**Background**

An operator of small-parts assembly lines runs its own machines and pays for their repairs. It is replacing air cylinders with an electric guided rod actuator: a rod with its own guides that pushes, lifts and places a tool. About 5,000 a year are needed.

**Goals**

- Stroke 100 mm; speed up to 500 mm/s.
- Lift 1.5 kg vertically, or push 6 kg that runs on an outside guide.
- Push with 38 N continuously and 56 N at peak. The 38 N must also be there with 15 N across the tool mounting at full stroke.
- Sag at the tool mounting under those 15 N: at most 0.25 mm.
- Return to a position within ±0.05 mm.
- Hold the lifted load when power is off.
- If that load ever runs down the whole stroke, no metal inside may strike.
- Routine wear parts can be changed with hand tools, with the unit left on its mounting.

**Constraints**

- At most 230 mm long when retracted, 95 mm wide and 95 mm high, without leads; at most 1.5 kg.
- 24 V DC, 23 W running. The controller stands in a separate cabinet and connects through one plug.
- Dry indoor use, IP40.
- Tools fit on four M5 threads, 44 x 15 mm, with two 3 mm dowels 44 mm apart.
- Machines hold the unit from below by M5 screws, or from above by M4 screws, on 44 x 40 mm. Some stations add a bracket on its front end, with four M4 on a 25.5 mm square.
- Some stations add round 3 mm position switches later.
- Cost to make: about 260 euros.
- The maker machines, grinds and assembles in house; regional suppliers offer castings, forgings, sheet metal, extrusions, plastics, rubber, sintered parts, electronics and finishes.

# The design

**What the tool asks of the drive**

The slide weighs an estimated 0.42 kg, so lifting takes (1.5 + 0.42) x 9.81 = 19 N. The harder case is 38 N of push with 15 N across the tool at full stroke, because the side load presses on the guides. The third case is a runaway: the lifted load falling 102 mm brings 1.92 x 9.81 x 0.102 = 1.9 J to the end stop.

**Fitting the drive into 230 mm**

1. **The motor lies on top of the body.** In line, the plate, body and screw bearings take 193 mm and the motor, brake and encoder another 103 mm: 296 mm, which is too long. Folded back over the body, the unit is 209 mm long and 82 mm high.

2. **A toothed belt joins the two axes, 32 mm apart.** Both pulleys have 22 teeth of 2 mm pitch, so the belt is 2 x 32 + 22 x 2 = 108 mm long. Each pulley has one flange, on opposite sides. The motor pulley therefore slides straight into the endless belt, and a fitter changes the belt with only the lid and this pulley off. Its set screw sits in a hub behind the housing's rim, where a straight key reaches it.

**Getting 38 N from a small stepper**

3. **Ball screw, 8 mm with 10 mm lead.** At 500 mm/s it turns at 3,000 rpm. A 5 mm lead would need 6,000 rpm, too fast for a stepper; a 20 mm lead would halve the force to 32 N before friction.

4. **A 28 mm stepper instead of a servo**, for the cost aim. It gives 0.12 N m at 1 A. At the nut that is 0.12 x 0.95 x 0.90 x 2π / 0.010 = 64 N. Seal, felts and bearings take an estimated 7 N, which leaves 57 N.

5. **Why not a sliding screw?** The 15 N across load the guides with 56 N in front and 41 N behind; at a friction of 0.16 that costs 16 N. The ball screw still leaves 41 N. A sliding nut at 70% efficiency would leave 50 - 7 - 16 = 27 N.

6. **The brake sits on the motor shaft**, between motor and encoder. Its 0.1 N m hold 0.1 x 2π / 0.010 = 63 N at the rod, against 19 N.

7. **Screw bearings.** Two 6900 bearings, a matched back-to-back pair with 20 N of preload, take thrust both ways without end play. The screw pulley is also their lock nut. A small flanged bearing behind it carries the shaft's tail, so the belt pulls between supports.

**Keeping the tool straight**

8. **Two 10 mm guide rods, 65 mm apart.** At full stroke the plate's middle is 119 mm ahead of the front bush, and the outer edges of the bushes' bores are 43 mm apart. Bending gives 15 x 119² x 162 / (3 x 210,000 x 966) = 0.06 mm. The 0.04 mm of play adds 0.13 mm, so the sag is 0.19 mm. With 8 mm rods it would be 0.27 mm.

9. **Sintered bronze bushes instead of ball bushes.** They cost less and run on chromed C45 without hardening. The price is the 16 N of friction above. An oiled felt ring wipes the rod at each end of the block.

10. **The push rod is a 16 mm stainless tube** with a 13 mm bore, so the screw lies inside it. It runs in one bronze bush. A split acetal ring on the piston has four lugs in the body's grooves; it stops the piston turning while the tool plate is off.

**Stopping a runaway**

11. **A urethane damper at each end.** The piston has 2 mm of overrun before it meets one. At the retracted end the screw's tip is then still 2 mm from the rod's end piece; at the extended end the tip hub is 2 mm from the piston. The damper should give about 1.2 mm at 1.9 J, an estimate.

**Shapes that suit 5,000 a year**

12. **Body and guide block are 6063 extrusions.** The die gives the lug grooves, the switch grooves and the ribs for the end threads without milling. A ring magnet on the piston works the switches.

13. **Belt housing and lid are die-cast A380.** A die of, say, 30,000 euros costs 2 euros a piece over three years; milling the deep pocket and its bracket from solid would cost far more. The castings need draft, and the housing's pilot bore and bearing seat are milled.

14. **Covers.** The part beside the housing is an extrusion. The motor cover is moulded in PC-ABS and snaps on; pressing two tabs frees it.

15. **Leads.** No lead moves with the slide. One carries motor and brake, the other the encoder. Both leave through a moulded-on grommet, which takes their pull, and end in one keyed 12-pole plug. Under the cover, three plugs with different pole counts cannot be swapped.

**Making**

- Extruded, then machined: body, guide block, cover extension.
- Die-cast: belt housing, which is then milled, and lid.
- Turned 6061: piston, rod cover, bearing holder and stop, pulleys, tip hub. The tool plate is milled.
- Turned steel: connector shaft (42CrMo4), rod socket (11SMnPb30). Guide rods and push rod are ground and hard-chromed.
- Bronze: guide bushes sintered, rod bush turned. The magnet hub is turned brass.
- Moulded: rotation stop and tip ring (acetal), dampers and grommet (TPU), seal (nitrile), encoder base and cap (PBT-GF30), motor cover.
- Bought: motor, brake, ball screw, bearings, belt, magnets, felts, leads, plugs, screws, pins and rings. The encoder board is made to order.

**Assembly**

1. Bond and pin the connector to the screw. Pin the piston to the nut; add tip hub, push rod and socket.
2. Slide this group into the body from behind, with the rear damper. Screw in the bearings and tighten the pulley.
3. Fit the front damper, rod cover and retaining ring.
4. Bolt on the belt housing and push in the tail bearing. Mount the motor low in its slots, lay in the belt, slide in the motor pulley and pull the motor up with 30 N.
5. Fit the extension, lid, leads and motor cover.
6. Bolt on the guide block, insert the guide rods and tighten the tool plate with the rod retracted, so that the three rods align.

For service, the rod cover comes out forwards once the plate and retaining ring are off, and brings the seal with it.

**Check against the brief**

- Stroke 100 mm: met, with 2 mm spare at each end.
- 1.5 kg lifted, 6 kg pushed: met by calculation up to 50 mm/s, where 57 N face 19 N of lift, or 0.5 x 6 x 9.81 = 29 N on an outside guide with a friction as high as 0.5; to be tested above that.
- 500 mm/s: to be tested. A stepper has little torque left at 3,000 rpm, so expect this speed with light loads only. How light has to be worked out from the stepper's torque curve at 24 V.
- 38 N with 15 N across, and 56 N at peak: to be tested level, missed upwards. Pushing level at up to 50 mm/s I expect 41 N, and 57 N without side load, but both rest on the estimated 7 N of friction; pushing upwards, the slide's weight takes another 4 N, which leaves 37 N and 53 N. With room for twice the estimated friction, that takes a stepper of 0.12 x (56 + 14 + 4) / 64 = 0.14 N m, whose mass and watts have to be worked out.
- Sag: met by calculation at nominal play, about 0.2 mm at the plate's front face; every 0.01 mm more play adds 0.03 mm. The limit of 0.25 mm thus allows 0.055 mm of play, and the tolerances of rods and bushes have still to be set to keep within it.
- Return within ±0.05 mm: to be tested. With an encoder of 800 pulses a turn, one pulse is 10 / 800 = 0.0125 mm.
- Holding without power: met, 63 N against 19 N.
- Runaway: to be tested; 1.2 mm expected of 2 mm available.
- Wear parts: met for belt, seal and rod bush, open for the guide bushes. Belt and seal need only hand tools, and the rod bush is a spare complete with its cover. The guide bushes are pressed in: at an estimated 26 N/mm² and a friction of 0.15, each sits with 0.15 x 26 x π x 14 x 10.8 = 1,850 N. Spare ones therefore need a screw puller for 10 mm bores, which has yet to be drawn and tried. Its claw opens behind the old bush and its sleeve stands on the block's end face; the M6 screw takes about 0.2 x 1,850 x 0.006 = 2.2 N m from a spanner. With a disc at each end, the same screw draws the new bushes in.
- Size: met, 209 x 83 x 82 mm. Mass: met as drawn, 1.36 kg, which leaves 0.14 kg for a heavier stepper.
- 24 V and one plug: met. 23 W: to be tested.
- IP40: to be tested. The gap behind the cover's nose hole is 0.4 mm.
- Tool, base and front threads, and switches: met, with M5 on 44 x 15 mm and 3 mm dowels 44 mm apart, M5 or M4 on 44 x 40 mm, M4 on a 25.5 mm square, and 3.2 mm switch grooves. Where the tool plate comes back over a front bracket, the bracket and its screw heads have 7 mm of room.
- Cost: not costed; the sum against 260 euros is due before release. The stepper, bronze bushes, extrusions and castings serve it.

A weak spot I do not accept unguarded: the brake acts through the belt, so a broken belt drops the load. The manual, still to be written, must therefore demand a guard that keeps hands out from under a lifted tool, and the tool lowered to the end of its stroke before the belt is changed. Both rules belong on its first page. Whether every station can have that guard must be asked of the operator; until then this stays open.

Weak spots I accept:

- The brake has no manual release; it needs 24 V before the rod can be pushed freely by hand.
- The tip ring's benefit is doubtful at this short stroke.
- The guide rods still reach 34 mm behind the block at full stroke, which is spare mass.

Open points: the model that follows still lacks the stronger stepper, which holds up its release. So does the encoder board: it sits at the brake's warm end and may reach 90 °C, but its JST SH connector is rated to 85 °C. It needs a connector for more heat or a cooler place.

design.py (build123d, millimetres) builds the pieces and their assembly, and ends with product, the parts list, where each made piece names the folder of its shop programs. Its other words: bodies: what moves as one, the first standing still; joins: how the copies of a body hold; joints: a tree, each at 0 in the pose drawn; flexible: thin and springy; stops: copies that meet at the end of a range; couples: gears, screws, belts and cables; cables: drawn only; order: each copy with the way it comes from, and how far; show: about six seconds of the product at work; stands: false if it is held, hung or bolted down; mounted: what a wall, door or bench holds; in_place: wound, tied or threaded where it sits; carries: the load of its use; yearly: how many are made in a year; spec: the ratings, loads, sizes and flows of such a product; drives: what moves each axis; tools: tool points with their payload; unit: two parts of one bought reducer or screw. Part 1 of 2:

FILE: design.py
"""Guided electric rod actuator, size 16, 100 mm stroke, with brake and motor cover.

Each piece lies with +z to the rear and +y up. A name that ends in _X is a station
along the product, measured rearward from the body's front face.
"""
import functools
import math

from build123d import *


# Axes
AXIS_HEIGHT = 24.8
MOTOR_RISE = 32
GUIDE_PITCH = 65
STROKE, OVERRUN, LEAD = 100, 2, 10

# Fits and edges
LEAD_IN = 0.3
SLIP, TIGHT, TURNED_TIGHT = 0.03, 0.04, 0.055
JOURNAL_PLAY, BOND_PLAY = 0.01, 0.02
EDGE_R = 0.4
CLOSURE = 0.03  # what a bush's bore loses when it is pressed in
RUNNING = 0.06  # a third of it is taken up by the chrome
PITCH = {2: 0.4, 2.5: 0.45, 3: 0.5, 4: 0.7, 5: 0.8}
FINE_PITCH, THREAD_RELIEF, THREAD_EDGE = 1, 2, 0.6
DOWEL_D, DOWEL_SEAT_D, DOWEL_DEPTH, DOWEL_PILOT = 3, 2.98, 4, (2.8, 4.6)

# Body
BODY_L, BARREL_D, BARREL_FLATS, WEB_SQUARE = 168, 32, 31.4, 28
RIB_D, RIB_PITCH = 7, 25.5
FOOT_DROP, FOOT_PITCH, FOOT_W, FOOT_H = 18, 23, 6, 4.5
SWITCH_D, SWITCH_PITCH, SWITCH_DROP, SWITCH_MOUTH = 3.2, 31.2, 9.3, 2.6
RAIL_W, RAIL_H = 33.4, 5.4
BORE_D, KEY_D, KEY_W = 24, 26, 9
FRONT_SEAT_D, FRONT_SEAT_X = 28, 20
CIRCLIP_D, CIRCLIP_T, CIRCLIP_GROOVE_W = 29.4, 1.2, 1.3  # DIN 472, 28 x 1.2
REAR_SHOULDER_X, PILOT_X, PILOT_D, HOLDER_THREAD = 156, 165.5, 29, 28
FRONT_TAP, REAR_TAP, FOOT_TAP = (4, 7), (3, 8), (4, 6)  # thread, depth
PIN_SLOT_L, PIN_SLOT_DEPTH = 3.4, 3

# Guide block
BLOCK_L, BLOCK_W, BLOCK_TOP, BOSS_D = 52, 69, 7, 18
SADDLE_W, SADDLE_R, RAIL_RELIEF_H = 36, 3, 7
SOLE_RELIEF_W, RELIEF = 31, 0.5
VOID_PITCH, VOID_W, VOID_H, VOID_FLOOR, VOID_CLEAR_D = 57, 5, 14, 4, 20
MOUNT_PITCH, MOUNT_XS, MOUNT_TAP = 44, (6.5, 46.5), (5, 10)
MOUNT_HOLE_D = 4.3  # ISO 273 fine for an M4 from above, and within the 6H core of the M5 from below
DOWEL_X = sum(MOUNT_XS) / 2
BOLT_XS = (13, MOUNT_XS[1])  # the front pair clears the body's face threads
BOLT_SEAT, BOLT_BORE_D, BOLT_HOLE_D = 3.6, 7.5, 4.5
BUSH_D, BUSH_L, COLLAR_D, COLLAR_L = 14, 14, 14.75, 2
BUSH_NOSE_D, BUSH_TAPER, SEAT_MOUTH_D, SEAT_CONE = 13.6, 10, 14.4, 60
MOUTH_D, FELT_X, FELT_T, FELT_BORE = 15, 2.6, 1.5, 9.7
SNAP_D, SNAP_T, SNAP_W, SNAP_GROOVE_W = 15.6, 1, 1.3, 1.1  # SB 15 snap ring
BUSH_X = FELT_X + FELT_T
MOUTH_L = BUSH_X + COLLAR_L
BLOCK_PIN_L = 6

# Tool plate and rods
PLATE_W, PLATE_H, PLATE_T, PLATE_GAP = 79, 25, 8, 10.5
PLATE_X = -PLATE_GAP - PLATE_T
TOOL_PITCH, TOOL_ROWS, TOOL_THREAD, TOOL_SLOT_L = 44, 15, 5, 4
HEAD_BORE_D, HEAD_BORE_L, PLATE_HOLE_D, ROD_SEAT_L = 9.5, 3.7, 5.5, 1
GUIDE_D, GUIDE_L, GUIDE_EDGE, ROD_TAP = 10, 198, 0.4, (5, 10)
ROD_D, ROD_BORE, ROD_X, ROD_THREAD, ROD_THREAD_L = 16, 13, -2, 14, 9
SOCKET_D, SOCKET_FLATS, SOCKET_FLAT_L, SPIGOT_L, SPIGOT_NECK_D = 15.8, 14, 6.5, 6.5, 12.6
SOCKET_HEAD_L = ROD_X + PLATE_GAP

# Rod cover, bush, seal and dampers
ROD_COVER_X = 3
ROD_COVER_L = FRONT_SEAT_X - ROD_COVER_X
SEAL_MOUTH_D, SEAL_LIP, SEAL_D, SEAL_L = 20, 1.5, 22, 5
ROD_CLEAR_D, ROD_BUSH_D, ROD_BUSH_L = 16.6, 18, 8
DAMPER_D, DAMPER_BORE, DAMPER_FLANGE, DAMPER_NOSE = 25.5, 17.5, 1.5, 1.5

# Piston
PISTON_X = FRONT_SEAT_X + DAMPER_NOSE + OVERRUN + STROKE
PISTON_L = REAR_SHOULDER_X - DAMPER_NOSE - OVERRUN - PISTON_X
ROD_L = PISTON_X - ROD_X
PISTON_D, PISTON_BORE, PISTON_CROWN = 23.4, 9, 2
MAGNET_AT, MAGNET_L, MAGNET_BORE, MAGNET_SECTION = 1.5, 5.2, 20.2, (5, 1.5)
STOP_L, STOP_SEAT_D, STOP_FLATS, BEAD_D, BEAD_L = 9, 21, 19.8, 20.1, 2
RING_PLAY, RING_SLIT = 0.2, 1.5
LUG_D, LUG_ANGLE = KEY_D - 0.4, 45
GATE_FLAT = 0.5  # sinks the gate's vestige below a ring's sliding face

# Ball screw and its bearings
SCREW_D, SCREW_X, SCREW_L, SCREW_END_D = 8, 8.5, 162.5, 6  # the tip stays clear of socket and piston while a damper gives
STARTS, BALL_D, BALL_CIRCLE_D = 4, 1.6, 8.3
NUT_D, NUT_L, NUT_PIN_L, NUT_PIN_R = 18, 25.5, 5, 6.6
NUT_PLAY = 0.3  # the pins alone locate the nut, whose resin cap stays clear of the piston's crown
NUT_AT = PISTON_CROWN + NUT_PLAY
NUT_PIN_AT = NUT_AT + NUT_L / 2
TIP_L, TIP_D, TIP_GROOVE_D, TIP_RING_L, TIP_EDGE = 4.5, 11, 10, 2.5, 0.5
TIP_RING_D = ROD_BORE - RING_PLAY
BEARING_X, BEARING = 162.5, (10, 22, 6)  # 6900: bore, outside, width
TAIL, TAIL_FLANGE = (6, 12, 4), (13.6, 0.8)  # MF126ZZ
BEARING_RACE_D, TAIL_RACE_D = 13.8, 8
CONNECTOR_D, CONNECTOR_COLLAR, JOURNAL_L, CROSS_PIN_D, CROSS_PIN_L = 12.5, 6, 10.9, 2, 12
CROSS_HOLE_D, TAIL_KEY, TAIL_KEY_L, TAIL_PILOT_L, LOCK_GROOVE = 2.2, 3, 3, 4, (5, 3)
CONNECTOR_X = BEARING_X - CONNECTOR_COLLAR
SOCKET_DEPTH, SOCKET_PILOT = SCREW_X + SCREW_L - CONNECTOR_X + 0.3, (5.8, 0.6)
LOCK_THREAD, LOCK_PITCH, LOCK_NECK, LOCK_L = 8, 0.5, (7.2, 1.3), 2.7
LOCK_AT = CONNECTOR_COLLAR + JOURNAL_L + LOCK_NECK[1]
HOLDER_X = REAR_SHOULDER_X + DAMPER_FLANGE
HOLDER_NOSE_D, HOLDER_NOSE_L, HOLDER_LIP, RACE_CLEAR_D = 24.6, 1.5, 1.2, 19.5
HOLDER_FLATS, HOLDER_FLAT_L = 27, 6
CLAMP_THREAD, CLAMP_NOSE, CLAMP_BORE = 24, 1.6, 13
CLAMP_L = BEARING_X - HOLDER_X
HOLDER_L = CLAMP_L + 2 * BEARING[2] + HOLDER_LIP
SPANNER_D, SPANNER_PITCH, SPANNER_DEPTH = 2.2, 18, 2.4

# Belt stage: 2GT belt, 108 long
TEETH, BELT_PITCH, BELT_W, BELT_BACK = 22, 2, 6, 0.6
PULLEY_D, PULLEY_ROOT_D, GROOVE_W, TOOTH_R = 13.5, 12, 1.2, 0.25
GROOVE_CIRCLE_R, TIP_CIRCLE_R = (PULLEY_ROOT_D + GROOVE_W) / 2, PULLEY_D / 2 - TOOTH_R
TIP_ANGLE = math.acos((GROOVE_CIRCLE_R ** 2 + TIP_CIRCLE_R ** 2 - (GROOVE_W / 2 + TOOTH_R) ** 2) / (2 * GROOVE_CIRCLE_R * TIP_CIRCLE_R))
FLANGE_D, FLANGE_T, TRACK_W = 18, 1, 6.6
PULLEY_X, ABUTMENT, HEXAGON, HEXAGON_FLATS = BEARING_X + 2 * BEARING[2], (12.5, 0.6), (9, 1.6), 8
TRACK_AT = ABUTMENT[1] + FLANGE_T
PULLEY_L = TRACK_AT + TRACK_W + HEXAGON[1]
MOTOR_TEETH_L, TOOTH_LEAD_IN, MOTOR_HUB = 7, 0.7, (10, 4.8)
MOTOR_PULLEY_X, MOTOR_PULLEY_L = PULLEY_X + TRACK_AT + TRACK_W - MOTOR_TEETH_L, MOTOR_TEETH_L + FLANGE_T + MOTOR_HUB[1]
LOCK_BORE_L, LOCK_TAP_L, PULLEY_BORE = 4.5, 3.7, 6.02
SET_SCREW, SET_SCREW_L = 2.5, 3
LOCK_SCREW_AT, HUB_SCREW_AT = (LOCK_BORE_L + TRACK_AT + TRACK_W) / 2, MOTOR_PULLEY_L - MOTOR_HUB[1] / 2

# Belt housing and lid
HOUSING_X, LID_X, CASE_W, CASE_R = 174, 184.5, 35, 3
HOUSING_L, NOSE_L, NOSE_TOP = LID_X - HOUSING_X, HOUSING_X - BODY_L, 16.3
CAST_DRAFT, CORE_DRAFT, CAST_R = 1, 3, 0.8
CAST_WALL, FLOOR_T = 1.5, 1.7
PAD_T, PAD_PLAY, PAD_CORNER, WINDOW_D, PILOT_DEPTH = 2, 0.2, 6.4, 25.2, 6.4
BRACKET_D, BRACKET_W, BRACKET_REACH, BRACKET_UNDER, BRACKET_TOP = 16, 8, 16.8, 10.8, 14
TAIL_X = HOUSING_X + BRACKET_UNDER
CONNECTOR_L = TAIL_X + TAIL[2] - CONNECTOR_X
TENSION, MOTOR_SLOT_W, HOUSING_HOLE_D, SPOT_D = 0.5, 2.9, 3.4, 6
MOTOR_SPOT_D, MOTOR_SEAT = 5.5, 1.2
LID_L, LID_PAD, LID_WALL, LID_BOSS_D, LID_ROOM = 5, 1, 1.6, 16, 1.2
LID_PITCH, LID_TAP, LID_SEAT, LID_HOLE_D = 29.6, (2.5, 6.3), 2.5, 2.9
RECESS_H, RECESS_IN = 7, 2.9
PEG_D, PEG_L, PEG_PITCH = 4, 3, 27.2
RIM_W = CASE_W - 2 * HOUSING_L * math.tan(math.radians(CAST_DRAFT))

# Motor (NEMA 11 face), brake and encoder
MOTOR_W, MOTOR_L, MOTOR_CORNER, MOTOR_PITCH, MOTOR_TAP = 28, 52, 2.2, 23, (2.5, 3.5)
MOTOR_PILOT_D, MOTOR_PILOT_L, SHAFT_D, SHAFT_FLAT, SHAFT_L = 22, 1.5, 5, 2, 16.5
STACK_AT, STACK_L, ROTOR_D = 16, 27.5, 15
# The headers on motor and brake are Molex Pico-Lock, 1 mm pitch
OUTLET_AT, OUTLET_H, OUTLET_L, POLE_PITCH, MOTOR_POLES, BRAKE_POLES = 0.5, 1.5, 5, 1, 4, 2
FLAT_NOSE, FLAT_GRIP, WIRE_D = (3.5, 0.9), (2, 1.4), 0.8
MOTOR_X = HOUSING_X - PAD_T - MOTOR_L
BRAKE_D, BRAKE_L, BRAKE_FLANGE, DISC_D, DISC_T, DISC_AT, DISC_HUB = 26, 38, 3.2, 20, 1.5, 30, (9, 6)
BRAKE_X = MOTOR_X - BRAKE_L
BRAKE_SPIGOT_D, BRAKE_OUTLET_AT = 12, 8
OUTLET_RISE, BRAKE_OUTLET_RISE = (MOTOR_W + OUTLET_H) / 2, (BRAKE_D + OUTLET_H) / 2
ENCODER_W, ENCODER_L, ENCODER_WALL, POST_D, POST_H, POST_HOLE_D = 26, 13, 1.3, 4.6, 7.5, 2.2
ENCODER_POSTS, ENCODER_TAP = [(8.5, 6), (-8.5, -6)], (2, 6)
CAP_L, CAP_SEAT, CAP_SEAT_D, CAP_NOTCH_W = ENCODER_L - ENCODER_WALL - 0.1, 1.8, 4.4, 9
BOARD_W, BOARD_T, BOARD_R = 22.4, 1.6, 1.5
BOARD_X = BRAKE_X - POST_H - BOARD_T
HEADER, HEADER_RISE, PLUG_NOSE, PLUG_GRIP = (8, 4.3, 2.9), 10.5, (7, 3, 1.9), (8, 2, 2.7)
PLUG_X = BOARD_X + BOARD_T + HEADER[2] / 2
HUB_D, HUB_L, HUB_X, SENSOR_MAGNET = 8, 7, 77.3, (6, 2.5)
SHAFT_END_X = 80

# Covers
COVER_X, JOINT_X, COVER_DROP, COVER_LOW_R = 66, 132.5, 15.5, 2
COVER_L, EXTENSION_L, COVER_TOP = JOINT_X - COVER_X, HOUSING_X - JOINT_X, CASE_W / 2
COVER_WALL, COVER_SIDE, COVER_FLOOR, EXTENSION_WALL = 1.7, 2.2, 1, 1.2
STAY_T, STAY_L, STAY_RAMP, STAY_GAP, RUNNER_PITCH = 1.2, 26, 5, 0.35, 21
MOULD_DRAFT = 0.5
HUMP_W, HUMP_H, HUMP_L, HUMP_LEAN, HUMP_SLOPE = 24.2, 7.7, 62.7, 10, 45
SLIT_W, SLIT_L, SLIT_PITCH, TAB_DROP = 0.9, 10, 14, 1.3
NOSE_HOLE_D, PANEL_W, PANEL_H, PANEL_DEPTH, PANEL_RISE = 6, 12, 4.4, 0.4, 8
NOSE_COLLAR = (8.4, 0.9)
HOOK_W, HOOK_NECK, HOOK_L, HOOK_TIP, BARB = 11, 2.5, 6, 0.5, 0.45
FUNNEL, FUNNEL_W, FUNNEL_CUTTER_D = 0.7, 13, 4
FUNNEL_PITCH = CASE_W - 2 * (EXTENSION_WALL - FUNNEL) - FUNNEL_CUTTER_D
CATCH_DEPTH, CATCH_W, CATCH_CUTTER_D = 0.5, 3, 12
CATCH_AT, CATCH_PITCH = HOOK_NECK - RING_PLAY, CASE_W - 2 * (EXTENSION_WALL - CATCH_DEPTH) - CATCH_CUTTER_D
PORT_PITCH, PORT_D, PORT_TAP, PORT_HOLE_D, PORT_SPOT_D = 29.6, 3.8, (2, 7), 2.2, 3.3  # clear of the motor at the top of its slots
GROMMET_L, GROMMET_STEP, GROMMET_FOOT, GROMMET_FOOT_W = 9.5, 0.5, 3, 18
LIP_W, LIP_L, LIP_T, LEDGE_T, THROAT_W = 24.4, 3, 1.6, 1, 15

# Leads and their plug
STUB_D, STUB_PITCH, STUB_RISE, STUB_END_X = 5, 6, 20.8, 141
LEAD_X, LOOP_X, LOOP_R = JOINT_X - GROMMET_L - 2, 111, 3
BOOT_W, BOOT_L, BOOT_TAPER_L, BOOT_NECK_L, BOOT_WALL = 17, 21, 20, 12, 0.8
INSERT, INSERT_PITCH, INSERT_DEPTH = (14, 6.5), (2, 2.5), 10
BEND_R, BOOT_X, BOOT_Y = 16, 186, 30  # the leads run on from their stubs, round the lid to the plug on the far side

LID_SCREWS = [(side * LID_PITCH / 2, rise) for rise in (0, MOTOR_RISE) for side in (-1, 1)]
PORTS = [(side * PORT_PITCH / 2, PORT_PITCH / 2) for side in (-1, 1)]


def square(pitch, rise=0):
    """The four corners of a square hole pattern."""
    return [(a * pitch / 2, rise + b * pitch / 2) for a, b in ((-1, -1), (1, -1), (1, 1), (-1, 1))]


def pair(pitch, rise=0):
    return [(-pitch / 2, rise), (pitch / 2, rise)]


def slope(degrees):
    return math.tan(math.radians(degrees))


def steps(*stages, start=0):
    """Half section of a stepped round: (diameter, length) after one another along z."""
    points, z = [(0, start)], start
    for d, length in stages:
        points += [(d / 2, z), (d / 2, z + length)]
        z += length
    with BuildSketch(Plane.XZ) as section:
        Polygon(*points, (0, z), align=None)
    return section.sketch


def rims(piece, *places):
    """The circular edges at each (diameter, z)."""
    circles = piece.edges().filter_by(GeomType.CIRCLE)
    return [e for e in circles for d, z in places if abs(2 * e.radius - d) < 1e-3 and abs(e.arc_center.Z - z) < 1e-3]


def near(sketch, *spots):
    """The corner nearest to each spot."""
    return [sketch.vertices().sort_by_distance((*spot, 0))[0] for spot in spots]


def walls(piece):
    """The faces that run along z."""
    return [face for face in piece.faces() if abs(face.normal_at().Z) < 1e-6]


def drill_depth(d, depth):
    return depth + 2 * PITCH[d]


def tapped_hole(d, depth):
    """A blind thread with its tap drill, going down from z = 0."""
    core, deep = (d - PITCH[d]) / 2, drill_depth(d, depth)
    with BuildPart() as hole:
        with BuildSketch(Plane.XZ):
            Polygon((0, 0), (0, -deep - core * slope(20)), (core, -deep), (core, -depth), (d / 2, -depth), (d / 2, 0), align=None)
        revolve(axis=Axis.Z)
    return hole.part


def facing_down(drop):
    """A plane below the axis that looks down; on it, x is across and y is rearward."""
    return Plane.XZ.offset(drop)


FRONT = Plane((0, 0, 0), x_dir=(-1, 0, 0), z_dir=(0, 0, -1))


# Body and guide

def body_section():
    with BuildSketch() as section:
        Circle(BARREL_D / 2)
        with Locations((0, BARREL_FLATS / 2)):
            Rectangle(BARREL_FLATS, BARREL_D + 1, align=(Align.CENTER, Align.MAX), mode=Mode.INTERSECT)
        Rectangle(WEB_SQUARE, WEB_SQUARE)
        with Locations(*square(RIB_PITCH)):
            Circle(RIB_D / 2)
        with Locations(*pair(FOOT_PITCH, FOOT_H / 2 - FOOT_DROP)):
            Trapezoid(FOOT_W + 2 * FOOT_H * slope(12), FOOT_H, 78, rotation=180)
        with Locations((0, -SWITCH_DROP)):
            RectangleRounded(RAIL_W, RAIL_H, 0.6)
        # Grooves for the position switches
        with Locations(*pair(SWITCH_PITCH, -SWITCH_DROP)):
            Circle(SWITCH_D / 2, mode=Mode.SUBTRACT)
        with Locations(*pair(RAIL_W, -SWITCH_DROP)):
            Rectangle(2, SWITCH_MOUTH, mode=Mode.SUBTRACT)
        neck = RIB_PITCH - RIB_D
        fillet(near(section, *pair(neck, WEB_SQUARE / 2), *pair(WEB_SQUARE, neck / 2)), 1)
        fillet(near(section, *pair(FOOT_PITCH - FOOT_W, -WEB_SQUARE / 2)), 0.5)
        fillet(section.vertices().group_by(Axis.Y)[0], 0.4)
        add(keyed_round(BORE_D, KEY_D, KEY_W), mode=Mode.SUBTRACT)
    return section.sketch


def keyed_round(d, key_d, key_w):
    """A round with four keys on its diagonals."""
    with BuildSketch() as outline:
        for angle in (LUG_ANGLE, -LUG_ANGLE):
            Rectangle(key_d + 1, key_w, rotation=angle)
        Circle(key_d / 2, mode=Mode.INTERSECT)
        Circle(d / 2)
        fillet([v for v in outline.vertices() if math.hypot(v.X, v.Y) > key_d / 2 - 0.01], 0.4)
    return outline.sketch


def make_body():
    hole, slot = pair(FOOT_PITCH, DOWEL_X)
    with BuildPart() as body:
        extrude(body_section(), BODY_L)
        revolve(steps((FRONT_SEAT_D, ROD_COVER_X - CIRCLIP_GROOVE_W), (CIRCLIP_D, CIRCLIP_GROOVE_W), (FRONT_SEAT_D, ROD_COVER_L)),
                Axis.Z, mode=Mode.SUBTRACT)
        revolve(steps((HOLDER_THREAD + 0.2, THREAD_RELIEF), (HOLDER_THREAD, PILOT_X - REAR_SHOULDER_X - THREAD_RELIEF),
                      (PILOT_D, BODY_L - PILOT_X), start=REAR_SHOULDER_X), Axis.Z, mode=Mode.SUBTRACT)
        chamfer(rims(body, (FRONT_SEAT_D, 0), (PILOT_D, BODY_L)), LEAD_IN)
        with Locations(FRONT), Locations(*square(RIB_PITCH)):
            add(tapped_hole(*FRONT_TAP), mode=Mode.SUBTRACT)
        with Locations((0, 0, BODY_L)), Locations(*square(RIB_PITCH)):
            add(tapped_hole(*REAR_TAP), mode=Mode.SUBTRACT)
        with Locations(facing_down(FOOT_DROP)):
            with Locations(*[spot for x in BOLT_XS for spot in pair(FOOT_PITCH, x)]):
                add(tapped_hole(*FOOT_TAP), mode=Mode.SUBTRACT)
            with Locations(hole):
                add(dowel_hole(), mode=Mode.SUBTRACT)
        # The guide block's second pin stands in a slot, which takes up the scatter of the pins' distance
        with BuildSketch(facing_down(FOOT_DROP)), Locations(slot):
            SlotOverall(PIN_SLOT_L, DOWEL_D)
        extrude(amount=-PIN_SLOT_DEPTH, mode=Mode.SUBTRACT)
        with BuildSketch(facing_down(FOOT_DROP)), Locations(slot):
            SlotOverall(PIN_SLOT_L + 2 * LEAD_IN, DOWEL_D + 2 * LEAD_IN)
        extrude(amount=-2 * LEAD_IN, taper=45, mode=Mode.SUBTRACT)
    return body.part


def dowel_hole():
    """A reamed blind hole with its lead-in and its pilot drill, going down from z = 0."""
    r, pilot, deep = DOWEL_D / 2, DOWEL_PILOT[0] / 2, DOWEL_PILOT[1]
    with BuildPart() as hole:
        with BuildSketch(Plane.XZ):
            Polygon((0, 0), (0, -deep - pilot * slope(20)), (pilot, -deep), (pilot, -DOWEL_DEPTH), (r, -DOWEL_DEPTH),
                    (r, -LEAD_IN), (r + LEAD_IN, 0), align=None)
        revolve(axis=Axis.Z)
    return hole.part


def block_section(bore=BUSH_D):
    with BuildSketch() as voids:
        with Locations(*pair(VOID_PITCH, VOID_FLOOR + VOID_H / 2 - AXIS_HEIGHT)):
            Rectangle(VOID_W, VOID_H)
        with Locations(*pair(GUIDE_PITCH)):
            Circle(VOID_CLEAR_D / 2, mode=Mode.SUBTRACT)
        fillet(voids.vertices(), 1.5)
    with BuildSketch() as section:
        with Locations((0, -AXIS_HEIGHT)):
            Rectangle(BLOCK_W, AXIS_HEIGHT + BLOCK_TOP, align=(Align.CENTER, Align.MIN))
        chamfer(section.vertices().group_by(Axis.Y)[0], RELIEF)
        with Locations(*pair(GUIDE_PITCH)):
            Circle(BOSS_D / 2)
        fillet(near(section, *pair(BLOCK_W, -BOSS_D / 2)), SADDLE_R)
        with Locations((0, -FOOT_DROP)):
            RectangleRounded(SADDLE_W, 2 * FOOT_DROP, SADDLE_R, align=(Align.CENTER, Align.MIN), mode=Mode.SUBTRACT)
        fillet(near(section, *pair(SADDLE_W, BLOCK_TOP)), EDGE_R)
        with Locations((0, -SWITCH_DROP)):
            RectangleRounded(SADDLE_W + 2 * RELIEF, RAIL_RELIEF_H, 1, mode=Mode.SUBTRACT)
        with Locations((0, -AXIS_HEIGHT)):
            Trapezoid(SOLE_RELIEF_W + 2 * RELIEF, RELIEF, 45, align=(Align.CENTER, Align.MIN), mode=Mode.SUBTRACT)
        add(voids.sketch, mode=Mode.SUBTRACT)
        with Locations(*pair(GUIDE_PITCH)):
            Circle(bore / 2, mode=Mode.SUBTRACT)
    return section.sketch


def make_guide_block():
    thread, thread_l = MOUNT_TAP
    with BuildPart() as mouth:
        revolve(steps((MOUTH_D, COLLAR_L + FELT_T), (SNAP_D, SNAP_GROOVE_W), (MOUTH_D, FELT_X - SNAP_GROOVE_W), start=-MOUTH_L), Axis.Z)
        # A cone leads the bush into its seat
        with BuildSketch(Plane.XY.offset(-MOUTH_L)):
            Circle(SEAT_MOUTH_D / 2)
        extrude(amount=-1, taper=SEAT_CONE / 2)
    with BuildPart() as block:
        extrude(block_section(), BLOCK_L)
        with Locations(FRONT, Plane.XY.offset(BLOCK_L)), Locations(*pair(GUIDE_PITCH)):
            add(mouth.part, mode=Mode.SUBTRACT)
        chamfer(rims(block, (MOUTH_D, 0), (MOUTH_D, BLOCK_L)), LEAD_IN)
        with Locations(facing_down(AXIS_HEIGHT)):
            with Locations(*[spot for x in MOUNT_XS for spot in pair(MOUNT_PITCH, x)]):
                CounterBoreHole(MOUNT_HOLE_D / 2, thread / 2, thread_l)
            with Locations(*[spot for x in BOLT_XS for spot in pair(FOOT_PITCH, x)]):
                CounterBoreHole(BOLT_HOLE_D / 2, BOLT_BORE_D / 2, BOLT_SEAT)
            with Locations(*pair(MOUNT_PITCH, DOWEL_X)):
                add(dowel_hole(), mode=Mode.SUBTRACT)
            with Locations(*pair(FOOT_PITCH, DOWEL_X)):
                CounterSinkHole(DOWEL_SEAT_D / 2, DOWEL_D / 2 + LEAD_IN + RELIEF, counter_sink_angle=90)
    return block.part


def bush_outside(sizing=0):
    """Collar, press diameter and the taper that starts the bush in its seat."""
    outside = BUSH_D + TIGHT + sizing
    taper_l = (outside - BUSH_NOSE_D) / 2 / slope(BUSH_TAPER)
    with BuildPart() as bush:
        revolve(steps((COLLAR_D, COLLAR_L), (outside, BUSH_L - COLLAR_L - taper_l)), Axis.Z)
        with Locations((0, 0, BUSH_L - taper_l / 2)):
            Cone(outside / 2, BUSH_NOSE_D / 2, taper_l)
    return bush.part


def make_guide_bush(sizing=0):
    """Each chamfer ends in a small flat, which the punches need."""
    mouth = GUIDE_D / 2 + 0.2
    with BuildPart() as bush:
        add(bush_outside(sizing))
        with Locations((0, 0, BUSH_L - LEAD_IN / 2)):
            Cone(mouth, mouth + LEAD_IN, LEAD_IN, mode=Mode.SUBTRACT)
        with Locations((0, 0, LEAD_IN / 2)):
            Cone(mouth + LEAD_IN, mouth, LEAD_IN, mode=Mode.SUBTRACT)
        Hole((GUIDE_D + CLOSURE - sizing) / 2)
    return bush.part


def make_guide_rod():
    with BuildPart() as rod:
        revolve(steps((GUIDE_D - RUNNING, GUIDE_L)), Axis.Z)
        chamfer(rod.edges().filter_by(GeomType.CIRCLE), GUIDE_EDGE)
        with Locations(FRONT):
            add(tapped_hole(*ROD_TAP), mode=Mode.SUBTRACT)
    return rod.part


def make_tool_plate():
    hole, slot = pair(TOOL_PITCH)
    with BuildPart() as plate:
        with BuildSketch():
            RectangleRounded(PLATE_W, PLATE_H, EDGE_R)
            with GridLocations(TOOL_PITCH, TOOL_ROWS, 2, 2):
                Circle(TOOL_THREAD / 2, mode=Mode.SUBTRACT)
        extrude(amount=PLATE_T)
        with Locations(FRONT), Locations((0, 0), *pair(GUIDE_PITCH)):
            CounterBoreHole(PLATE_HOLE_D / 2, HEAD_BORE_D / 2, HEAD_BORE_L)
        with Locations(hole):
            add(dowel_hole(), rotation=(180, 0, 0), mode=Mode.SUBTRACT)
        with BuildSketch(), Locations(slot):
            SlotOverall(TOOL_SLOT_L, DOWEL_D)
        extrude(amount=DOWEL_DEPTH, mode=Mode.SUBTRACT)
        # Seats that centre the guide rods
        with Locations((0, 0, PLATE_T)), Locations(*pair(GUIDE_PITCH)):
            Hole(GUIDE_D / 2, ROD_SEAT_L)
        chamfer(rims(plate, (GUIDE_D, PLATE_T)), LEAD_IN)
    return plate.part


# Rod and piston

def make_push_rod():
    with BuildPart() as rod:
        revolve(steps((ROD_D - RUNNING, ROD_L)), Axis.Z)
        chamfer(rod.edges().filter_by(GeomType.CIRCLE), LEAD_IN)
        revolve(steps((ROD_THREAD, ROD_THREAD_L), (ROD_BORE, ROD_L - 2 * ROD_THREAD_L), (ROD_THREAD, ROD_THREAD_L)),
                Axis.Z, mode=Mode.SUBTRACT)
    return rod.part


def make_rod_socket():
    with BuildPart() as socket:
        revolve(steps((SOCKET_D, SOCKET_HEAD_L), (SPIGOT_NECK_D, THREAD_RELIEF), (ROD_THREAD, SPIGOT_L - THREAD_RELIEF)), Axis.Z)
        chamfer(rims(socket, (SOCKET_D, 0), (ROD_THREAD, SOCKET_HEAD_L + SPIGOT_L)), THREAD_EDGE)
        with BuildSketch():
            Circle(SOCKET_D)
            Rectangle(SOCKET_FLATS, SOCKET_FLATS, mode=Mode.SUBTRACT)
        extrude(amount=SOCKET_FLAT_L, mode=Mode.SUBTRACT)
        with Locations(FRONT):
            add(tapped_hole(*ROD_TAP), mode=Mode.SUBTRACT)
    return socket.part


def make_piston():
    with BuildPart() as piston:
        revolve(steps((ROD_THREAD, SPIGOT_L - THREAD_RELIEF), (SPIGOT_NECK_D, THREAD_RELIEF), (PISTON_D, MAGNET_AT),
                      (MAGNET_BORE, MAGNET_L), (PISTON_D, PISTON_L - STOP_L - MAGNET_AT - MAGNET_L), (BEAD_D, BEAD_L),
                      (STOP_SEAT_D, STOP_L - BEAD_L), start=-SPIGOT_L), Axis.Z)
        revolve(steps((PISTON_BORE, SPIGOT_L + PISTON_CROWN), (NUT_D, PISTON_L - PISTON_CROWN), start=-SPIGOT_L),
                Axis.Z, mode=Mode.SUBTRACT)
        chamfer(rims(piston, (ROD_THREAD, -SPIGOT_L), (STOP_SEAT_D, PISTON_L)), 0.5)
        chamfer(rims(piston, (NUT_D, PISTON_L), (PISTON_D, 0)), LEAD_IN)
        # Two flats key the rotation stop
        with BuildSketch(Plane.XY.offset(PISTON_L)):
            Circle(PISTON_D)
            Rectangle(STOP_FLATS, PISTON_D, mode=Mode.SUBTRACT)
        extrude(amount=-STOP_L, mode=Mode.SUBTRACT)
        with Locations(Plane.YZ), Locations((0, NUT_PIN_AT)):
            Hole(DOWEL_SEAT_D / 2)
    return piston.part


def make_rotation_stop():
    """A split ring: it springs over the piston's tail, and its four lugs run in the body's grooves."""
    with BuildPart() as stop:
        with BuildSketch():
            add(keyed_round(BORE_D - 0.2, LUG_D, KEY_W - 0.3))
            # A flat for the gate on one lug's crest, clear of its flanks
            with PolarLocations(LUG_D / 2, 1, start_angle=-LUG_ANGLE):
                Rectangle(2 * GATE_FLAT, KEY_W, mode=Mode.SUBTRACT)
        extrude(amount=STOP_L)
        draft(walls(stop), Plane.XY, MOULD_DRAFT)
        with BuildSketch(Plane.XY.offset(BEAD_L - RING_PLAY)):
            Circle((STOP_SEAT_D + RING_PLAY) / 2)
            Rectangle(STOP_FLATS + RING_PLAY / 2, PISTON_D, mode=Mode.INTERSECT)
        extrude(amount=STOP_L, taper=-MOULD_DRAFT, mode=Mode.SUBTRACT)
        with BuildSketch():
            Circle((BEAD_D + RING_PLAY) / 2)
            Rectangle(STOP_FLATS + RING_PLAY / 2, PISTON_D, mode=Mode.INTERSECT)
            Rectangle(RING_SLIT, KEY_D, align=(Align.CENTER, Align.MIN))
        extrude(amount=STOP_L, mode=Mode.SUBTRACT)
    return stop.part


def make_rod_cover():
    land = ROD_COVER_L - SEAL_LIP - SEAL_L - ROD_BUSH_L - DAMPER_FLANGE
    with BuildPart() as cover:
        revolve(steps((FRONT_SEAT_D - SLIP, ROD_COVER_L)), Axis.Z)
        chamfer(cover.edges().filter_by(GeomType.CIRCLE), LEAD_IN)
        revolve(steps((SEAL_MOUTH_D, SEAL_LIP), (SEAL_D, SEAL_L), (ROD_CLEAR_D, land), (ROD_BUSH_D, ROD_BUSH_L),
                      (DAMPER_D + RING_PLAY, DAMPER_FLANGE)), Axis.Z, mode=Mode.SUBTRACT)
        chamfer(rims(cover, (SEAL_MOUTH_D, 0), (ROD_BUSH_D, ROD_COVER_L - DAMPER_FLANGE)), LEAD_IN)
    return cover.part


def make_rod_bush():
    with BuildPart() as bush:
        revolve(steps((ROD_BUSH_D + TURNED_TIGHT, ROD_BUSH_L)), Axis.Z)
        Hole((ROD_D + CLOSURE) / 2)
        chamfer(bush.edges().filter_by(GeomType.CIRCLE), LEAD_IN)
    return bush.part


def make_rod_seal():
    """One light lip wipes the rod and a skirt seats in the groove; both are drawn into what they press on."""
    rod, groove, squeeze = ROD_D / 2, SEAL_D / 2, 0.25
    with BuildPart() as seal:
        with BuildSketch(Plane.XZ):
            Polygon((rod - squeeze, -SEAL_LIP), (rod + 0.6, -SEAL_LIP), (rod + 1.5, 0), (groove, 0),
                    (groove + squeeze, SEAL_L - 0.3), (groove - 0.7, SEAL_L - 0.3), (groove - 1.1, SEAL_L / 2),
                    (rod + 0.3, SEAL_L / 2), (rod + 0.3, 0), align=None)
        revolve(axis=Axis.Z)
    return seal.part


def make_damper():
    with BuildPart() as damper:
        revolve(steps((DAMPER_D, DAMPER_FLANGE), (BORE_D - RING_PLAY, DAMPER_NOSE)), Axis.Z)
        Hole(DAMPER_BORE / 2)
        fillet(damper.edges().group_by(Axis.Z)[-1], 0.5)
    return damper.part


# Screw supports

def make_tip_hub():
    cheek = (TIP_L - TIP_RING_L) / 2
    with BuildPart() as hub:
        revolve(steps((TIP_D, cheek), (TIP_GROOVE_D, TIP_RING_L), (TIP_D, cheek)), Axis.Z)
        Hole(SCREW_END_D / 2)
        chamfer(rims(hub, (TIP_D, 0), (TIP_D, TIP_L)), TIP_EDGE)
        chamfer(rims(hub, (SCREW_END_D, TIP_L)), LEAD_IN)
    return hub.part


def make_tip_ring():
    with BuildPart() as ring:
        with BuildSketch():
            Circle(TIP_RING_D / 2)
            # A flat for the gate, a quarter turn from where the ring bends most
            with Locations((TIP_RING_D / 2, 0)):
                Rectangle(2 * GATE_FLAT, TIP_RING_D, mode=Mode.SUBTRACT)
        extrude(amount=TIP_RING_L / 2 - RING_PLAY / 2, both=True, taper=1)
        Hole((TIP_GROOVE_D + RING_PLAY) / 2)
        Box(RING_SLIT, ROD_BORE, TIP_L, align=(Align.CENTER, Align.MIN, Align.CENTER), mode=Mode.SUBTRACT)
    return ring.part


def make_connector():
    """The screw's end is a bonded slip fit in it, which leaves the journal at its size; a cross pin locks the two."""
    journal, tail = BEARING[0] - JOURNAL_PLAY, TAIL[0] - JOURNAL_PLAY
    shoulder, thread_end = CONNECTOR_COLLAR + JOURNAL_L, LOCK_AT + LOCK_L
    groove_at = PULLEY_X + LOCK_SCREW_AT - LOCK_GROOVE[1] / 2 - CONNECTOR_X
    with BuildPart() as connector:
        revolve(steps((CONNECTOR_D, CONNECTOR_COLLAR), (journal, JOURNAL_L), LOCK_NECK, (LOCK_THREAD, LOCK_L),
                      (tail, groove_at - thread_end), LOCK_GROOVE, (tail, CONNECTOR_L - groove_at - LOCK_GROOVE[1])), Axis.Z)
        revolve(steps((SCREW_END_D, SOCKET_DEPTH), SOCKET_PILOT), Axis.Z, mode=Mode.SUBTRACT)
        chamfer(rims(connector, (SCREW_END_D, 0), (CONNECTOR_D, 0), (journal, shoulder), (LOCK_THREAD, thread_end),
                     (tail, CONNECTOR_L)), LEAD_IN)
        with Locations(Plane.YZ), Locations((0, CONNECTOR_COLLAR / 2)):
            Hole(CROSS_PIN_D / 2)
        # A hex key holds the shaft while the pulley is tightened
        with Locations((0, 0, CONNECTOR_L)):
            Hole(TAIL_KEY / 2 + 0.05, TAIL_PILOT_L)
        with BuildSketch(Plane.XY.offset(CONNECTOR_L)):
            RegularPolygon((TAIL_KEY + SLIP) / 2, 6, major_radius=False)
        extrude(amount=-TAIL_KEY_L, mode=Mode.SUBTRACT)
    return connector.part


def make_bearing_holder():
    pilot_l = HOLDER_L - HOLDER_NOSE_L - (PILOT_X - HOLDER_X)
    with BuildPart() as holder:
        revolve(steps((HOLDER_THREAD, PILOT_X - HOLDER_X - THREAD_RELIEF), (HOLDER_THREAD - 1.4, THREAD_RELIEF),
                      (PILOT_D - SLIP, pilot_l), (HOLDER_NOSE_D, HOLDER_NOSE_L)), Axis.Z)
        revolve(steps((CLAMP_THREAD, CLAMP_L - CLAMP_NOSE), (CLAMP_THREAD + 0.2, CLAMP_NOSE), (BEARING[1], 2 * BEARING[2]),
                      (RACE_CLEAR_D, HOLDER_LIP)), Axis.Z, mode=Mode.SUBTRACT)
        chamfer(rims(holder, (HOLDER_THREAD, 0), (PILOT_D - SLIP, HOLDER_L - HOLDER_NOSE_L)), THREAD_EDGE)
        chamfer(rims(holder, (BEARING[1], CLAMP_L)), LEAD_IN)
        # Spanner flats, where it stands out of the body
        with BuildSketch(Plane.XY.offset(HOLDER_L)):
            Circle(PILOT_D)
            Rectangle(HOLDER_FLATS, PILOT_D + 1, mode=Mode.SUBTRACT)
        extrude(amount=-HOLDER_FLAT_L, mode=Mode.SUBTRACT)
    return holder.part


def make_bearing_stop():
    with BuildPart() as stop:
        revolve(steps((CLAMP_THREAD, CLAMP_L - 1), (BEARING[1] - 0.3, 1)), Axis.Z)
        revolve(steps((CLAMP_BORE, CLAMP_L - RELIEF), (RACE_CLEAR_D, RELIEF)), Axis.Z, mode=Mode.SUBTRACT)
        chamfer(rims(stop, (CLAMP_THREAD, 0), (CLAMP_THREAD, CLAMP_L - 1)), THREAD_EDGE)
        with Locations(FRONT), Locations(*pair(SPANNER_PITCH)):
            Hole(SPANNER_D / 2, SPANNER_DEPTH)
    return stop.part


# Belt stage

def tip_centre(side):
    """The centre of the tip radius on one side of the groove that lies on +x."""
    return Vector(math.cos(TIP_ANGLE), side * math.sin(TIP_ANGLE)) * TIP_CIRCLE_R


def toothed_round():
    """2GT grooves: a round root that runs into the radii of both tips."""
    middle = Vector(GROOVE_CIRCLE_R, 0)
    crests = [tip_centre(side).normalized() * PULLEY_D / 2 for side in (-1, 1)]
    flanks = [middle + (tip_centre(side) - middle).normalized() * GROOVE_W / 2 for side in (-1, 1)]
    with BuildLine() as tooth:
        RadiusArc(crests[0], flanks[0], -TOOTH_R)
        ThreePointArc(flanks[0], (PULLEY_ROOT_D / 2, 0), flanks[1])
        RadiusArc(flanks[1], crests[1], -TOOTH_R)
        RadiusArc(crests[1], crests[0].rotate(Axis.Z, 360 / TEETH), -PULLEY_D / 2)
    with BuildSketch() as outline:
        make_face([edge.rotate(Axis.Z, 360 * k / TEETH) for k in range(TEETH) for edge in tooth.edges()])
    return outline.sketch


def make_screw_pulley():
    """Also the lock nut of the two bearings, tightened to 1.5 N m by its hexagon; the set screw sinks below the belt's teeth."""
    with BuildPart() as pulley:
        revolve(steps(ABUTMENT, (FLANGE_D, FLANGE_T), (HEXAGON[0], PULLEY_L - TRACK_AT)), Axis.Z)
        with BuildSketch(Plane.XY.offset(PULLEY_L)):
            Circle(PULLEY_D / 2)
            RegularPolygon(HEXAGON_FLATS / 2, 6, major_radius=False, rotation=30, mode=Mode.SUBTRACT)
        extrude(amount=-HEXAGON[1], mode=Mode.SUBTRACT)
        extrude(Pos(Z=TRACK_AT) * toothed_round(), TRACK_W)
        revolve(steps((LOCK_THREAD, LOCK_TAP_L), (LOCK_THREAD - LOCK_PITCH, LOCK_BORE_L - LOCK_TAP_L), (PULLEY_BORE, PULLEY_L - LOCK_BORE_L)),
                Axis.Z, mode=Mode.SUBTRACT)
        chamfer(rims(pulley, (FLANGE_D, TRACK_AT), (PULLEY_BORE, PULLEY_L)), LEAD_IN)
        with BuildSketch(Plane.XZ), Locations((0, LOCK_SCREW_AT)):
            Circle(SET_SCREW / 2)
        extrude(amount=-PULLEY_D, mode=Mode.SUBTRACT)
    return pulley.part


def make_motor_pulley():
    """Its chamfered teeth enter the belt from behind; the hub stands out of the housing, where a straight key reaches the set screw."""
    with BuildPart() as pulley:
        revolve(steps((PULLEY_D, MOTOR_TEETH_L), (FLANGE_D, FLANGE_T), MOTOR_HUB), Axis.Z)
        Hole(SHAFT_D / 2)
        chamfer(rims(pulley, (PULLEY_D, 0)), TOOTH_LEAD_IN)
        chamfer(rims(pulley, (SHAFT_D, 0), (SHAFT_D, MOTOR_PULLEY_L), (FLANGE_D, MOTOR_TEETH_L)), LEAD_IN)
        with BuildSketch():
            Circle(FLANGE_D / 2)
            add(toothed_round(), mode=Mode.SUBTRACT)
        extrude(amount=MOTOR_TEETH_L, mode=Mode.SUBTRACT)
        with BuildSketch(Plane.XZ), Locations((0, HUB_SCREW_AT)):
            Circle(SET_SCREW / 2)
        extrude(amount=-PULLEY_D, mode=Mode.SUBTRACT)
    return pulley.part


def case_outline(width):
    """The outline of housing and lid, round both axes."""
    with BuildSketch() as outline:
        with Locations((0, MOTOR_RISE / 2)):
            RectangleRounded(width, width + MOTOR_RISE, CASE_R - (CASE_W - width) / 2)
    return outline.sketch


def window_core(grow=0):
    """The domed room under the tail bearing's bracket, which the screw pulley enters from the front."""
    with BuildPart() as dome:
        with BuildSketch():
            Circle(WINDOW_D / 2 + grow)
        extrude(amount=BRACKET_UNDER, taper=CORE_DRAFT)
        fillet(dome.edges().group_by(Axis.Z)[-1], 3.5)
    return dome.part


def housing_casting(stock=0):
    """The belt housing as it leaves the die, with stock on the two faces that are milled."""
    rim, floor = Plane.XY.offset(HOUSING_L), Plane.XY.offset(FLOOR_T)
    with BuildPart() as pocket:
        with BuildSketch(rim) as mouth:
            with Locations((0, MOTOR_RISE / 2)):
                Rectangle(RIM_W - 2 * CAST_WALL, RIM_W - 2 * CAST_WALL + MOTOR_RISE)
            with Locations(*pair(CASE_W), *pair(CASE_W, MOTOR_RISE)):
                Rectangle(CASE_W - WINDOW_D + 1.4, RECESS_H, mode=Mode.SUBTRACT)
            fillet(mouth.vertices(), 1.6)
        extrude(amount=FLOOR_T - HOUSING_L)
        draft(walls(pocket), rim, -CORE_DRAFT)
        fillet(pocket.edges().group_by(Axis.Z)[0], CAST_R)
    with BuildPart() as bracket:
        with BuildSketch(floor):
            with Locations((0, BRACKET_REACH / 2)):
                Rectangle(BRACKET_W, BRACKET_REACH)
        extrude(amount=BRACKET_TOP - FLOOR_T, taper=2)
        fillet(bracket.edges().group_by(Axis.Z)[-1].sort_by(Axis.Y)[-1], 7)
        with BuildSketch(Plane.XY.offset(BRACKET_TOP)):
            Circle(BRACKET_D / 2)
        extrude(amount=BRACKET_UNDER - BRACKET_TOP, taper=-CORE_DRAFT)
    with BuildPart() as casting:
        extrude(case_outline(CASE_W), HOUSING_L, taper=CAST_DRAFT)
        with BuildSketch(), Locations((0, (NOSE_TOP - FOOT_DROP) / 2)):
            RectangleRounded(CASE_W, NOSE_TOP + FOOT_DROP, CASE_R)
        extrude(amount=-NOSE_L - stock, taper=2)
        # The motor's pad also centres the cover extension
        with BuildSketch() as pad:
            with Locations((0, MOTOR_RISE)):
                add(cover_outline(*[EXTENSION_WALL + PAD_PLAY] * 3))
            chamfer(pad.vertices().group_by(Axis.Y)[-1], PAD_CORNER)
            fillet(pad.vertices(), 1)
            # The motor's slots run out through the pad's lower edge and its two cut corners
            for side in (-1, 1):
                for rise, turn in ((-MOTOR_PITCH / 2, 180), (MOTOR_PITCH / 2 + TENSION, -side * 45)):
                    with Locations(Location((side * MOTOR_PITCH / 2, MOTOR_RISE + rise), turn)):
                        Rectangle(MOTOR_SLOT_W, PAD_CORNER, align=(Align.CENTER, Align.MIN), mode=Mode.SUBTRACT)
        extrude(amount=-PAD_T - stock, taper=CORE_DRAFT)
        add(pocket.part, mode=Mode.SUBTRACT)
        add(bracket.part)
        add(window_core(), mode=Mode.SUBTRACT)
        with BuildSketch():
            Circle(PILOT_D / 2 - 0.7)
        extrude(amount=-NOSE_L - 1, taper=-CORE_DRAFT, mode=Mode.SUBTRACT)
        with BuildSketch(Plane.XY.offset(BRACKET_UNDER)):
            Circle(TAIL[1] / 2 - 0.45)
        extrude(amount=TAIL[2], taper=-CORE_DRAFT, mode=Mode.SUBTRACT)
        # Slots let the motor rise to tension the belt
        with BuildSketch(floor):
            with Locations((0, MOTOR_RISE)):
                SlotCenterToCenter(2 * TENSION, MOTOR_PILOT_D + 0.2, rotation=90)
            with Locations(*square(MOTOR_PITCH, MOTOR_RISE)):
                SlotCenterToCenter(2 * TENSION, MOTOR_SLOT_W, rotation=90)
        extrude(amount=FLOOR_T + PAD_T + 1, both=True, taper=-CORE_DRAFT, mode=Mode.SUBTRACT)
        with BuildSketch(floor), Locations(*square(RIB_PITCH)):
            Circle(HOUSING_HOLE_D / 2)
        extrude(amount=-FLOOR_T - NOSE_L - 1, taper=-2, mode=Mode.SUBTRACT)
        # The switch grooves run out in the nose
        with BuildPart(mode=Mode.SUBTRACT) as run_outs:
            with BuildSketch(Plane.XY.offset(-NOSE_L - 1)), Locations(*pair(CASE_W + 2, -SWITCH_DROP)):
                SlotOverall(8, SWITCH_D)
            extrude(amount=NOSE_L, taper=2)
            fillet(run_outs.edges().group_by(Axis.Z)[-1], 1.2)
    return casting.part


def make_belt_housing():
    with BuildPart() as housing:
        add(housing_casting())
        revolve(steps((PILOT_D, PILOT_DEPTH), (TAIL[1], BRACKET_TOP), start=-NOSE_L), Axis.Z, mode=Mode.SUBTRACT)
        chamfer(rims(housing, (PILOT_D, -NOSE_L), (TAIL[1], BRACKET_TOP)), LEAD_IN)
        with Locations((0, 0, HOUSING_L)):
            with Locations(*LID_SCREWS):
                add(tapped_hole(*LID_TAP), mode=Mode.SUBTRACT)
            with Locations(*square(RIB_PITCH)):
                Hole(SPOT_D / 2, HOUSING_L - FLOOR_T)
            with Locations((0, MOTOR_RISE)), Locations(*PORTS):
                CounterBoreHole(PORT_HOLE_D / 2, PORT_SPOT_D / 2, HOUSING_L - FLOOR_T)
            with Locations(*square(MOTOR_PITCH, MOTOR_RISE)):
                Hole(MOTOR_SPOT_D / 2, HOUSING_L - MOTOR_SEAT)
    return housing.part

def make_housing_lid():
    sides = [*pair(CASE_W), *pair(CASE_W, MOTOR_RISE)]
    recess_w = CASE_W - LID_PITCH + 2 * RECESS_IN
    inside = Plane.XY.offset(LID_L - LID_WALL)
    with BuildPart() as lid:
        extrude(case_outline(RIM_W), LID_L, taper=2)
        fillet(lid.edges().group_by(Axis.Z)[-1], 0.4)
        with BuildSketch(Plane.XY.offset(LID_L)):
            RectangleRounded(RIM_W - 1.4, RIM_W - 1.4, 2.2)
            with Locations((0, MOTOR_RISE)):
                Circle(LID_BOSS_D / 2)
        extrude(amount=LID_PAD, taper=5)
        with BuildPart(mode=Mode.SUBTRACT) as pocket:
            with BuildSketch() as mouth:
                with Locations((0, MOTOR_RISE / 2)):
                    Rectangle(RIM_W - 2 * LID_WALL, RIM_W - 2 * LID_WALL + MOTOR_RISE)
                with Locations(*sides):
                    Rectangle(recess_w + 2 * CAST_WALL, RECESS_H + 2 * CAST_WALL, mode=Mode.SUBTRACT)
                with Locations(*pair(PEG_PITCH, -PEG_PITCH / 2)):
                    Rectangle(PEG_D + 0.6, PEG_D + 0.6, mode=Mode.SUBTRACT)
                fillet(mouth.vertices(), 1.6)
            extrude(amount=LID_L - LID_WALL)
            draft(walls(pocket), Plane.XY, 5)
            fillet(pocket.edges().group_by(Axis.Z)[-1], CAST_R)
        # Room for the bracket; its floor keeps the tail bearing in
        with BuildSketch(inside):
            with Locations((0, 3)):
                SlotCenterToCenter(6, BRACKET_D + 1.6, rotation=90)
            with Locations((0, MOTOR_RISE)):
                Circle(LID_BOSS_D / 2 - 2)
        extrude(amount=LID_ROOM, taper=10, mode=Mode.SUBTRACT)
        with BuildSketch(inside.offset(LID_ROOM)):
            Circle(TAIL[1] / 2 - 0.8)
        extrude(amount=0.2, taper=10, mode=Mode.SUBTRACT)
        with BuildSketch(Plane.XY.offset(LID_SEAT)), Locations(*sides):
            RectangleRounded(recess_w, RECESS_H - 0.3, 2)
        extrude(amount=LID_L, taper=-CORE_DRAFT, mode=Mode.SUBTRACT)
        with BuildSketch(), Locations(*LID_SCREWS):
            Circle(LID_HOLE_D / 2 - 0.1)
        extrude(amount=LID_SEAT, taper=-CORE_DRAFT, mode=Mode.SUBTRACT)
        # Two pegs locate the lid in the housing's lower corners
        with BuildSketch(), Locations(*pair(PEG_PITCH, -PEG_PITCH / 2)):
            Circle(PEG_D / 2)
        extrude(amount=-PEG_L, taper=5)
    return lid.part


# Covers

def cover_outline(side=0, roof=0, floor=0):
    """The covers' section about the motor's axis, before its corners are rounded."""
    with BuildSketch() as outline:
        with Locations((0, floor - COVER_DROP)):
            Rectangle(CASE_W - 2 * side, COVER_DROP + COVER_TOP - roof - floor, align=(Align.CENTER, Align.MIN))
    return outline.sketch


def extension_section():
    with BuildSketch() as room:
        add(cover_outline(EXTENSION_WALL, EXTENSION_WALL, COVER_FLOOR))
        with Locations(*PORTS):
            Circle(PORT_D / 2, mode=Mode.SUBTRACT)
        with Locations(*pair(CASE_W, COVER_TOP)):
            Rectangle(2 * CASE_R, 2 * CASE_R, mode=Mode.SUBTRACT)
        fillet([v for v in room.vertices() if max(abs(v.X), v.Y) > COVER_TOP - EXTENSION_WALL - 0.01], COVER_LOW_R - EXTENSION_WALL)
    with BuildSketch() as section:
        add(cover_outline())
        fillet(section.vertices().group_by(Axis.Y)[-1], CASE_R)
        fillet(section.vertices().group_by(Axis.Y)[0], COVER_LOW_R)
        add(room.sketch, mode=Mode.SUBTRACT)
    return section.sketch


def make_cover_extension():
    with BuildPart() as extension:
        extrude(extension_section(), EXTENSION_L)
        # Catch grooves for the cover's hooks
        with BuildSketch(Plane.XY.offset(CATCH_AT)), Locations(*pair(CATCH_PITCH, -TAB_DROP)):
            SlotCenterToCenter(HOOK_W, CATCH_CUTTER_D, rotation=90)
        extrude(amount=CATCH_W, mode=Mode.SUBTRACT)
        # Chamfers lead the hooks in
        with BuildSketch(), Locations(*pair(FUNNEL_PITCH, -TAB_DROP)):
            SlotCenterToCenter(FUNNEL_W, FUNNEL_CUTTER_D, rotation=90)
        extrude(amount=2 * FUNNEL, taper=45, mode=Mode.SUBTRACT)
        with Locations((0, 0, EXTENSION_L)), Locations(*PORTS):
            add(tapped_hole(*PORT_TAP), mode=Mode.SUBTRACT)
    return extension.part


def hump_section(wall=0):
    """The hump's section at the cover's rim; it reaches down into the cover, and its inside as far as the ledges."""
    sunk = COVER_WALL - LEDGE_T if wall else 4
    width = HUMP_W + 2 * sunk * slope(HUMP_LEAN) - 2 * wall
    with BuildSketch() as section:
        with Locations((0, COVER_TOP - sunk)):
            Trapezoid(width, HUMP_H + sunk - wall, 90 - HUMP_LEAN, align=(Align.CENTER, Align.MIN))
        if wall:
            fillet(section.vertices().group_by(Axis.Y)[-1], CASE_R - wall + 0.3)
    return section.sketch


def hump_front(wall=0):
    return Plane((0, COVER_TOP, wall - HUMP_L), z_dir=(0, -slope(HUMP_LEAN), 1))


@functools.cache
def cover_skin():
    """The outside of motor cover and grommet together; the rim is at z = 0."""
    with BuildPart() as hump:
        extrude(Pos(Z=5) * hump_section(), -COVER_L - 5, taper=MOULD_DRAFT)
        split(bisect_by=hump_front())
        split(bisect_by=Plane((0, COVER_TOP, -0.1), z_dir=(0, -1, -slope(HUMP_SLOPE))))
        fillet([e for e in hump.edges() if e.center().Y > COVER_TOP], CASE_R)
    with BuildPart() as skin:
        extrude(cover_outline(), -COVER_L, taper=MOULD_DRAFT)
        fillet([e for e in skin.edges() if e.center().Z < -1 and e.center().Y > 0], CASE_R)
        fillet([e for e in skin.faces().sort_by(Axis.Y)[0].edges() if e.center().Z < -1], COVER_LOW_R)
        add(hump.part)
        split(bisect_by=Plane.XY, keep=Keep.BOTTOM)
    return skin.part


def side_rib(crest, length):
    """A rib inside the cover's side wall, from the nose to a ramp."""
    root = CASE_W / 2 - COVER_SIDE + 0.5
    with BuildPart() as rib:
        with BuildSketch(Plane.XZ), Locations((0, -COVER_L)):
            Polygon((crest, 1), (root, 1), (root, length + STAY_RAMP), (crest + length * slope(MOULD_DRAFT), length), align=None)
        extrude(amount=STAY_T / 2, both=True)
        draft(rib.faces().filter_by(Axis.Y), Plane.XY.offset(length / 2 - COVER_L), MOULD_DRAFT)
    return rib.part


def make_motor_cover():
    """Each side has a tab between two slits; its tongue snaps into the extension's groove, and lets go when the tab is pressed."""
    catch = CASE_W / 2 - EXTENSION_WALL
    tongue_out, tongue_in = catch - RING_PLAY / 2, CASE_W / 2 - COVER_SIDE
    tip = tongue_in + HOOK_L * slope(MOULD_DRAFT)
    with BuildPart() as room:
        with BuildSketch() as mouth:
            add(cover_outline(COVER_SIDE, COVER_WALL, COVER_FLOOR))
            fillet(mouth.vertices(), COVER_LOW_R)
        extrude(amount=COVER_WALL - COVER_L, taper=MOULD_DRAFT)
        fillet(room.edges().group_by(Axis.Z)[0], 1)
    with BuildPart() as tunnel:
        extrude(hump_section(COVER_WALL), -COVER_L, taper=MOULD_DRAFT)
        # A ledge on each side of the throat carries the grommet, and a step in it stops the grommet's foot
        for width, length in ((THROAT_W, COVER_L), (GROMMET_FOOT_W + 2 * RING_PLAY, GROMMET_FOOT)):
            with BuildSketch(), Locations((0, COVER_TOP - COVER_WALL)):
                Rectangle(width, 3 * COVER_WALL)
            extrude(amount=-length, taper=MOULD_DRAFT)
        split(bisect_by=hump_front(COVER_WALL))
    with BuildPart() as hook:
        with BuildSketch(Plane.XZ):
            Polygon((tongue_in, 0), (tongue_out, 0), (tongue_out, HOOK_NECK), (catch + BARB, HOOK_NECK),
                    (catch + BARB, HOOK_NECK + 0.5), (tip + HOOK_TIP, HOOK_L), (tip, HOOK_L), align=None)
        extrude(amount=HOOK_W / 2, both=True)
        draft(hook.faces().filter_by(Axis.Y), Plane.XY, 3)
    with BuildPart() as slit:
        with BuildSketch():
            Rectangle(3 * COVER_SIDE, SLIT_W)
        extrude(amount=-SLIT_L, taper=MOULD_DRAFT)
        fillet(slit.edges().group_by(Axis.Z)[0].filter_by(Axis.X), SLIT_W / 3)
    stay, runner = side_rib(BRAKE_D / 2 + STAY_GAP, STAY_L), side_rib(MOTOR_W / 2, COVER_L - STAY_RAMP)
    with BuildPart() as cover:
        add(cover_skin())
        add([room.part, tunnel.part], mode=Mode.SUBTRACT)
        # A stay on each side passes a knock on to the brake before the hooks are overloaded
        with PolarLocations(0, 2):
            add(stay)
        # Four runners centre the rim on the motor before the hooks reach the extension
        with GridLocations(0, RUNNER_PITCH, 1, 2), PolarLocations(0, 2):
            add(runner)
        extrude(hump_section(COVER_WALL - GROMMET_STEP), -GROMMET_L, taper=MOULD_DRAFT, mode=Mode.SUBTRACT)
        with Locations((0, -TAB_DROP)), PolarLocations(0, 2):
            add(hook.part)
        with Locations((0, -TAB_DROP)), GridLocations(CASE_W, SLIT_PITCH, 2, 2):
            add(slit.part, mode=Mode.SUBTRACT)
        # Behind the nose's hole a collar closes the gap to the encoder's cap
        revolve(steps(NOSE_COLLAR, start=COVER_WALL - COVER_L), Axis.Z)
        with Locations((0, 0, -COVER_L)):
            Hole(NOSE_HOLE_D / 2, 2 * COVER_WALL)
        with BuildSketch(Plane.XY.offset(-COVER_L)), Locations((0, PANEL_RISE)):
            Rectangle(PANEL_W, PANEL_H)
        extrude(amount=PANEL_DEPTH, taper=5, mode=Mode.SUBTRACT)
    return cover.part
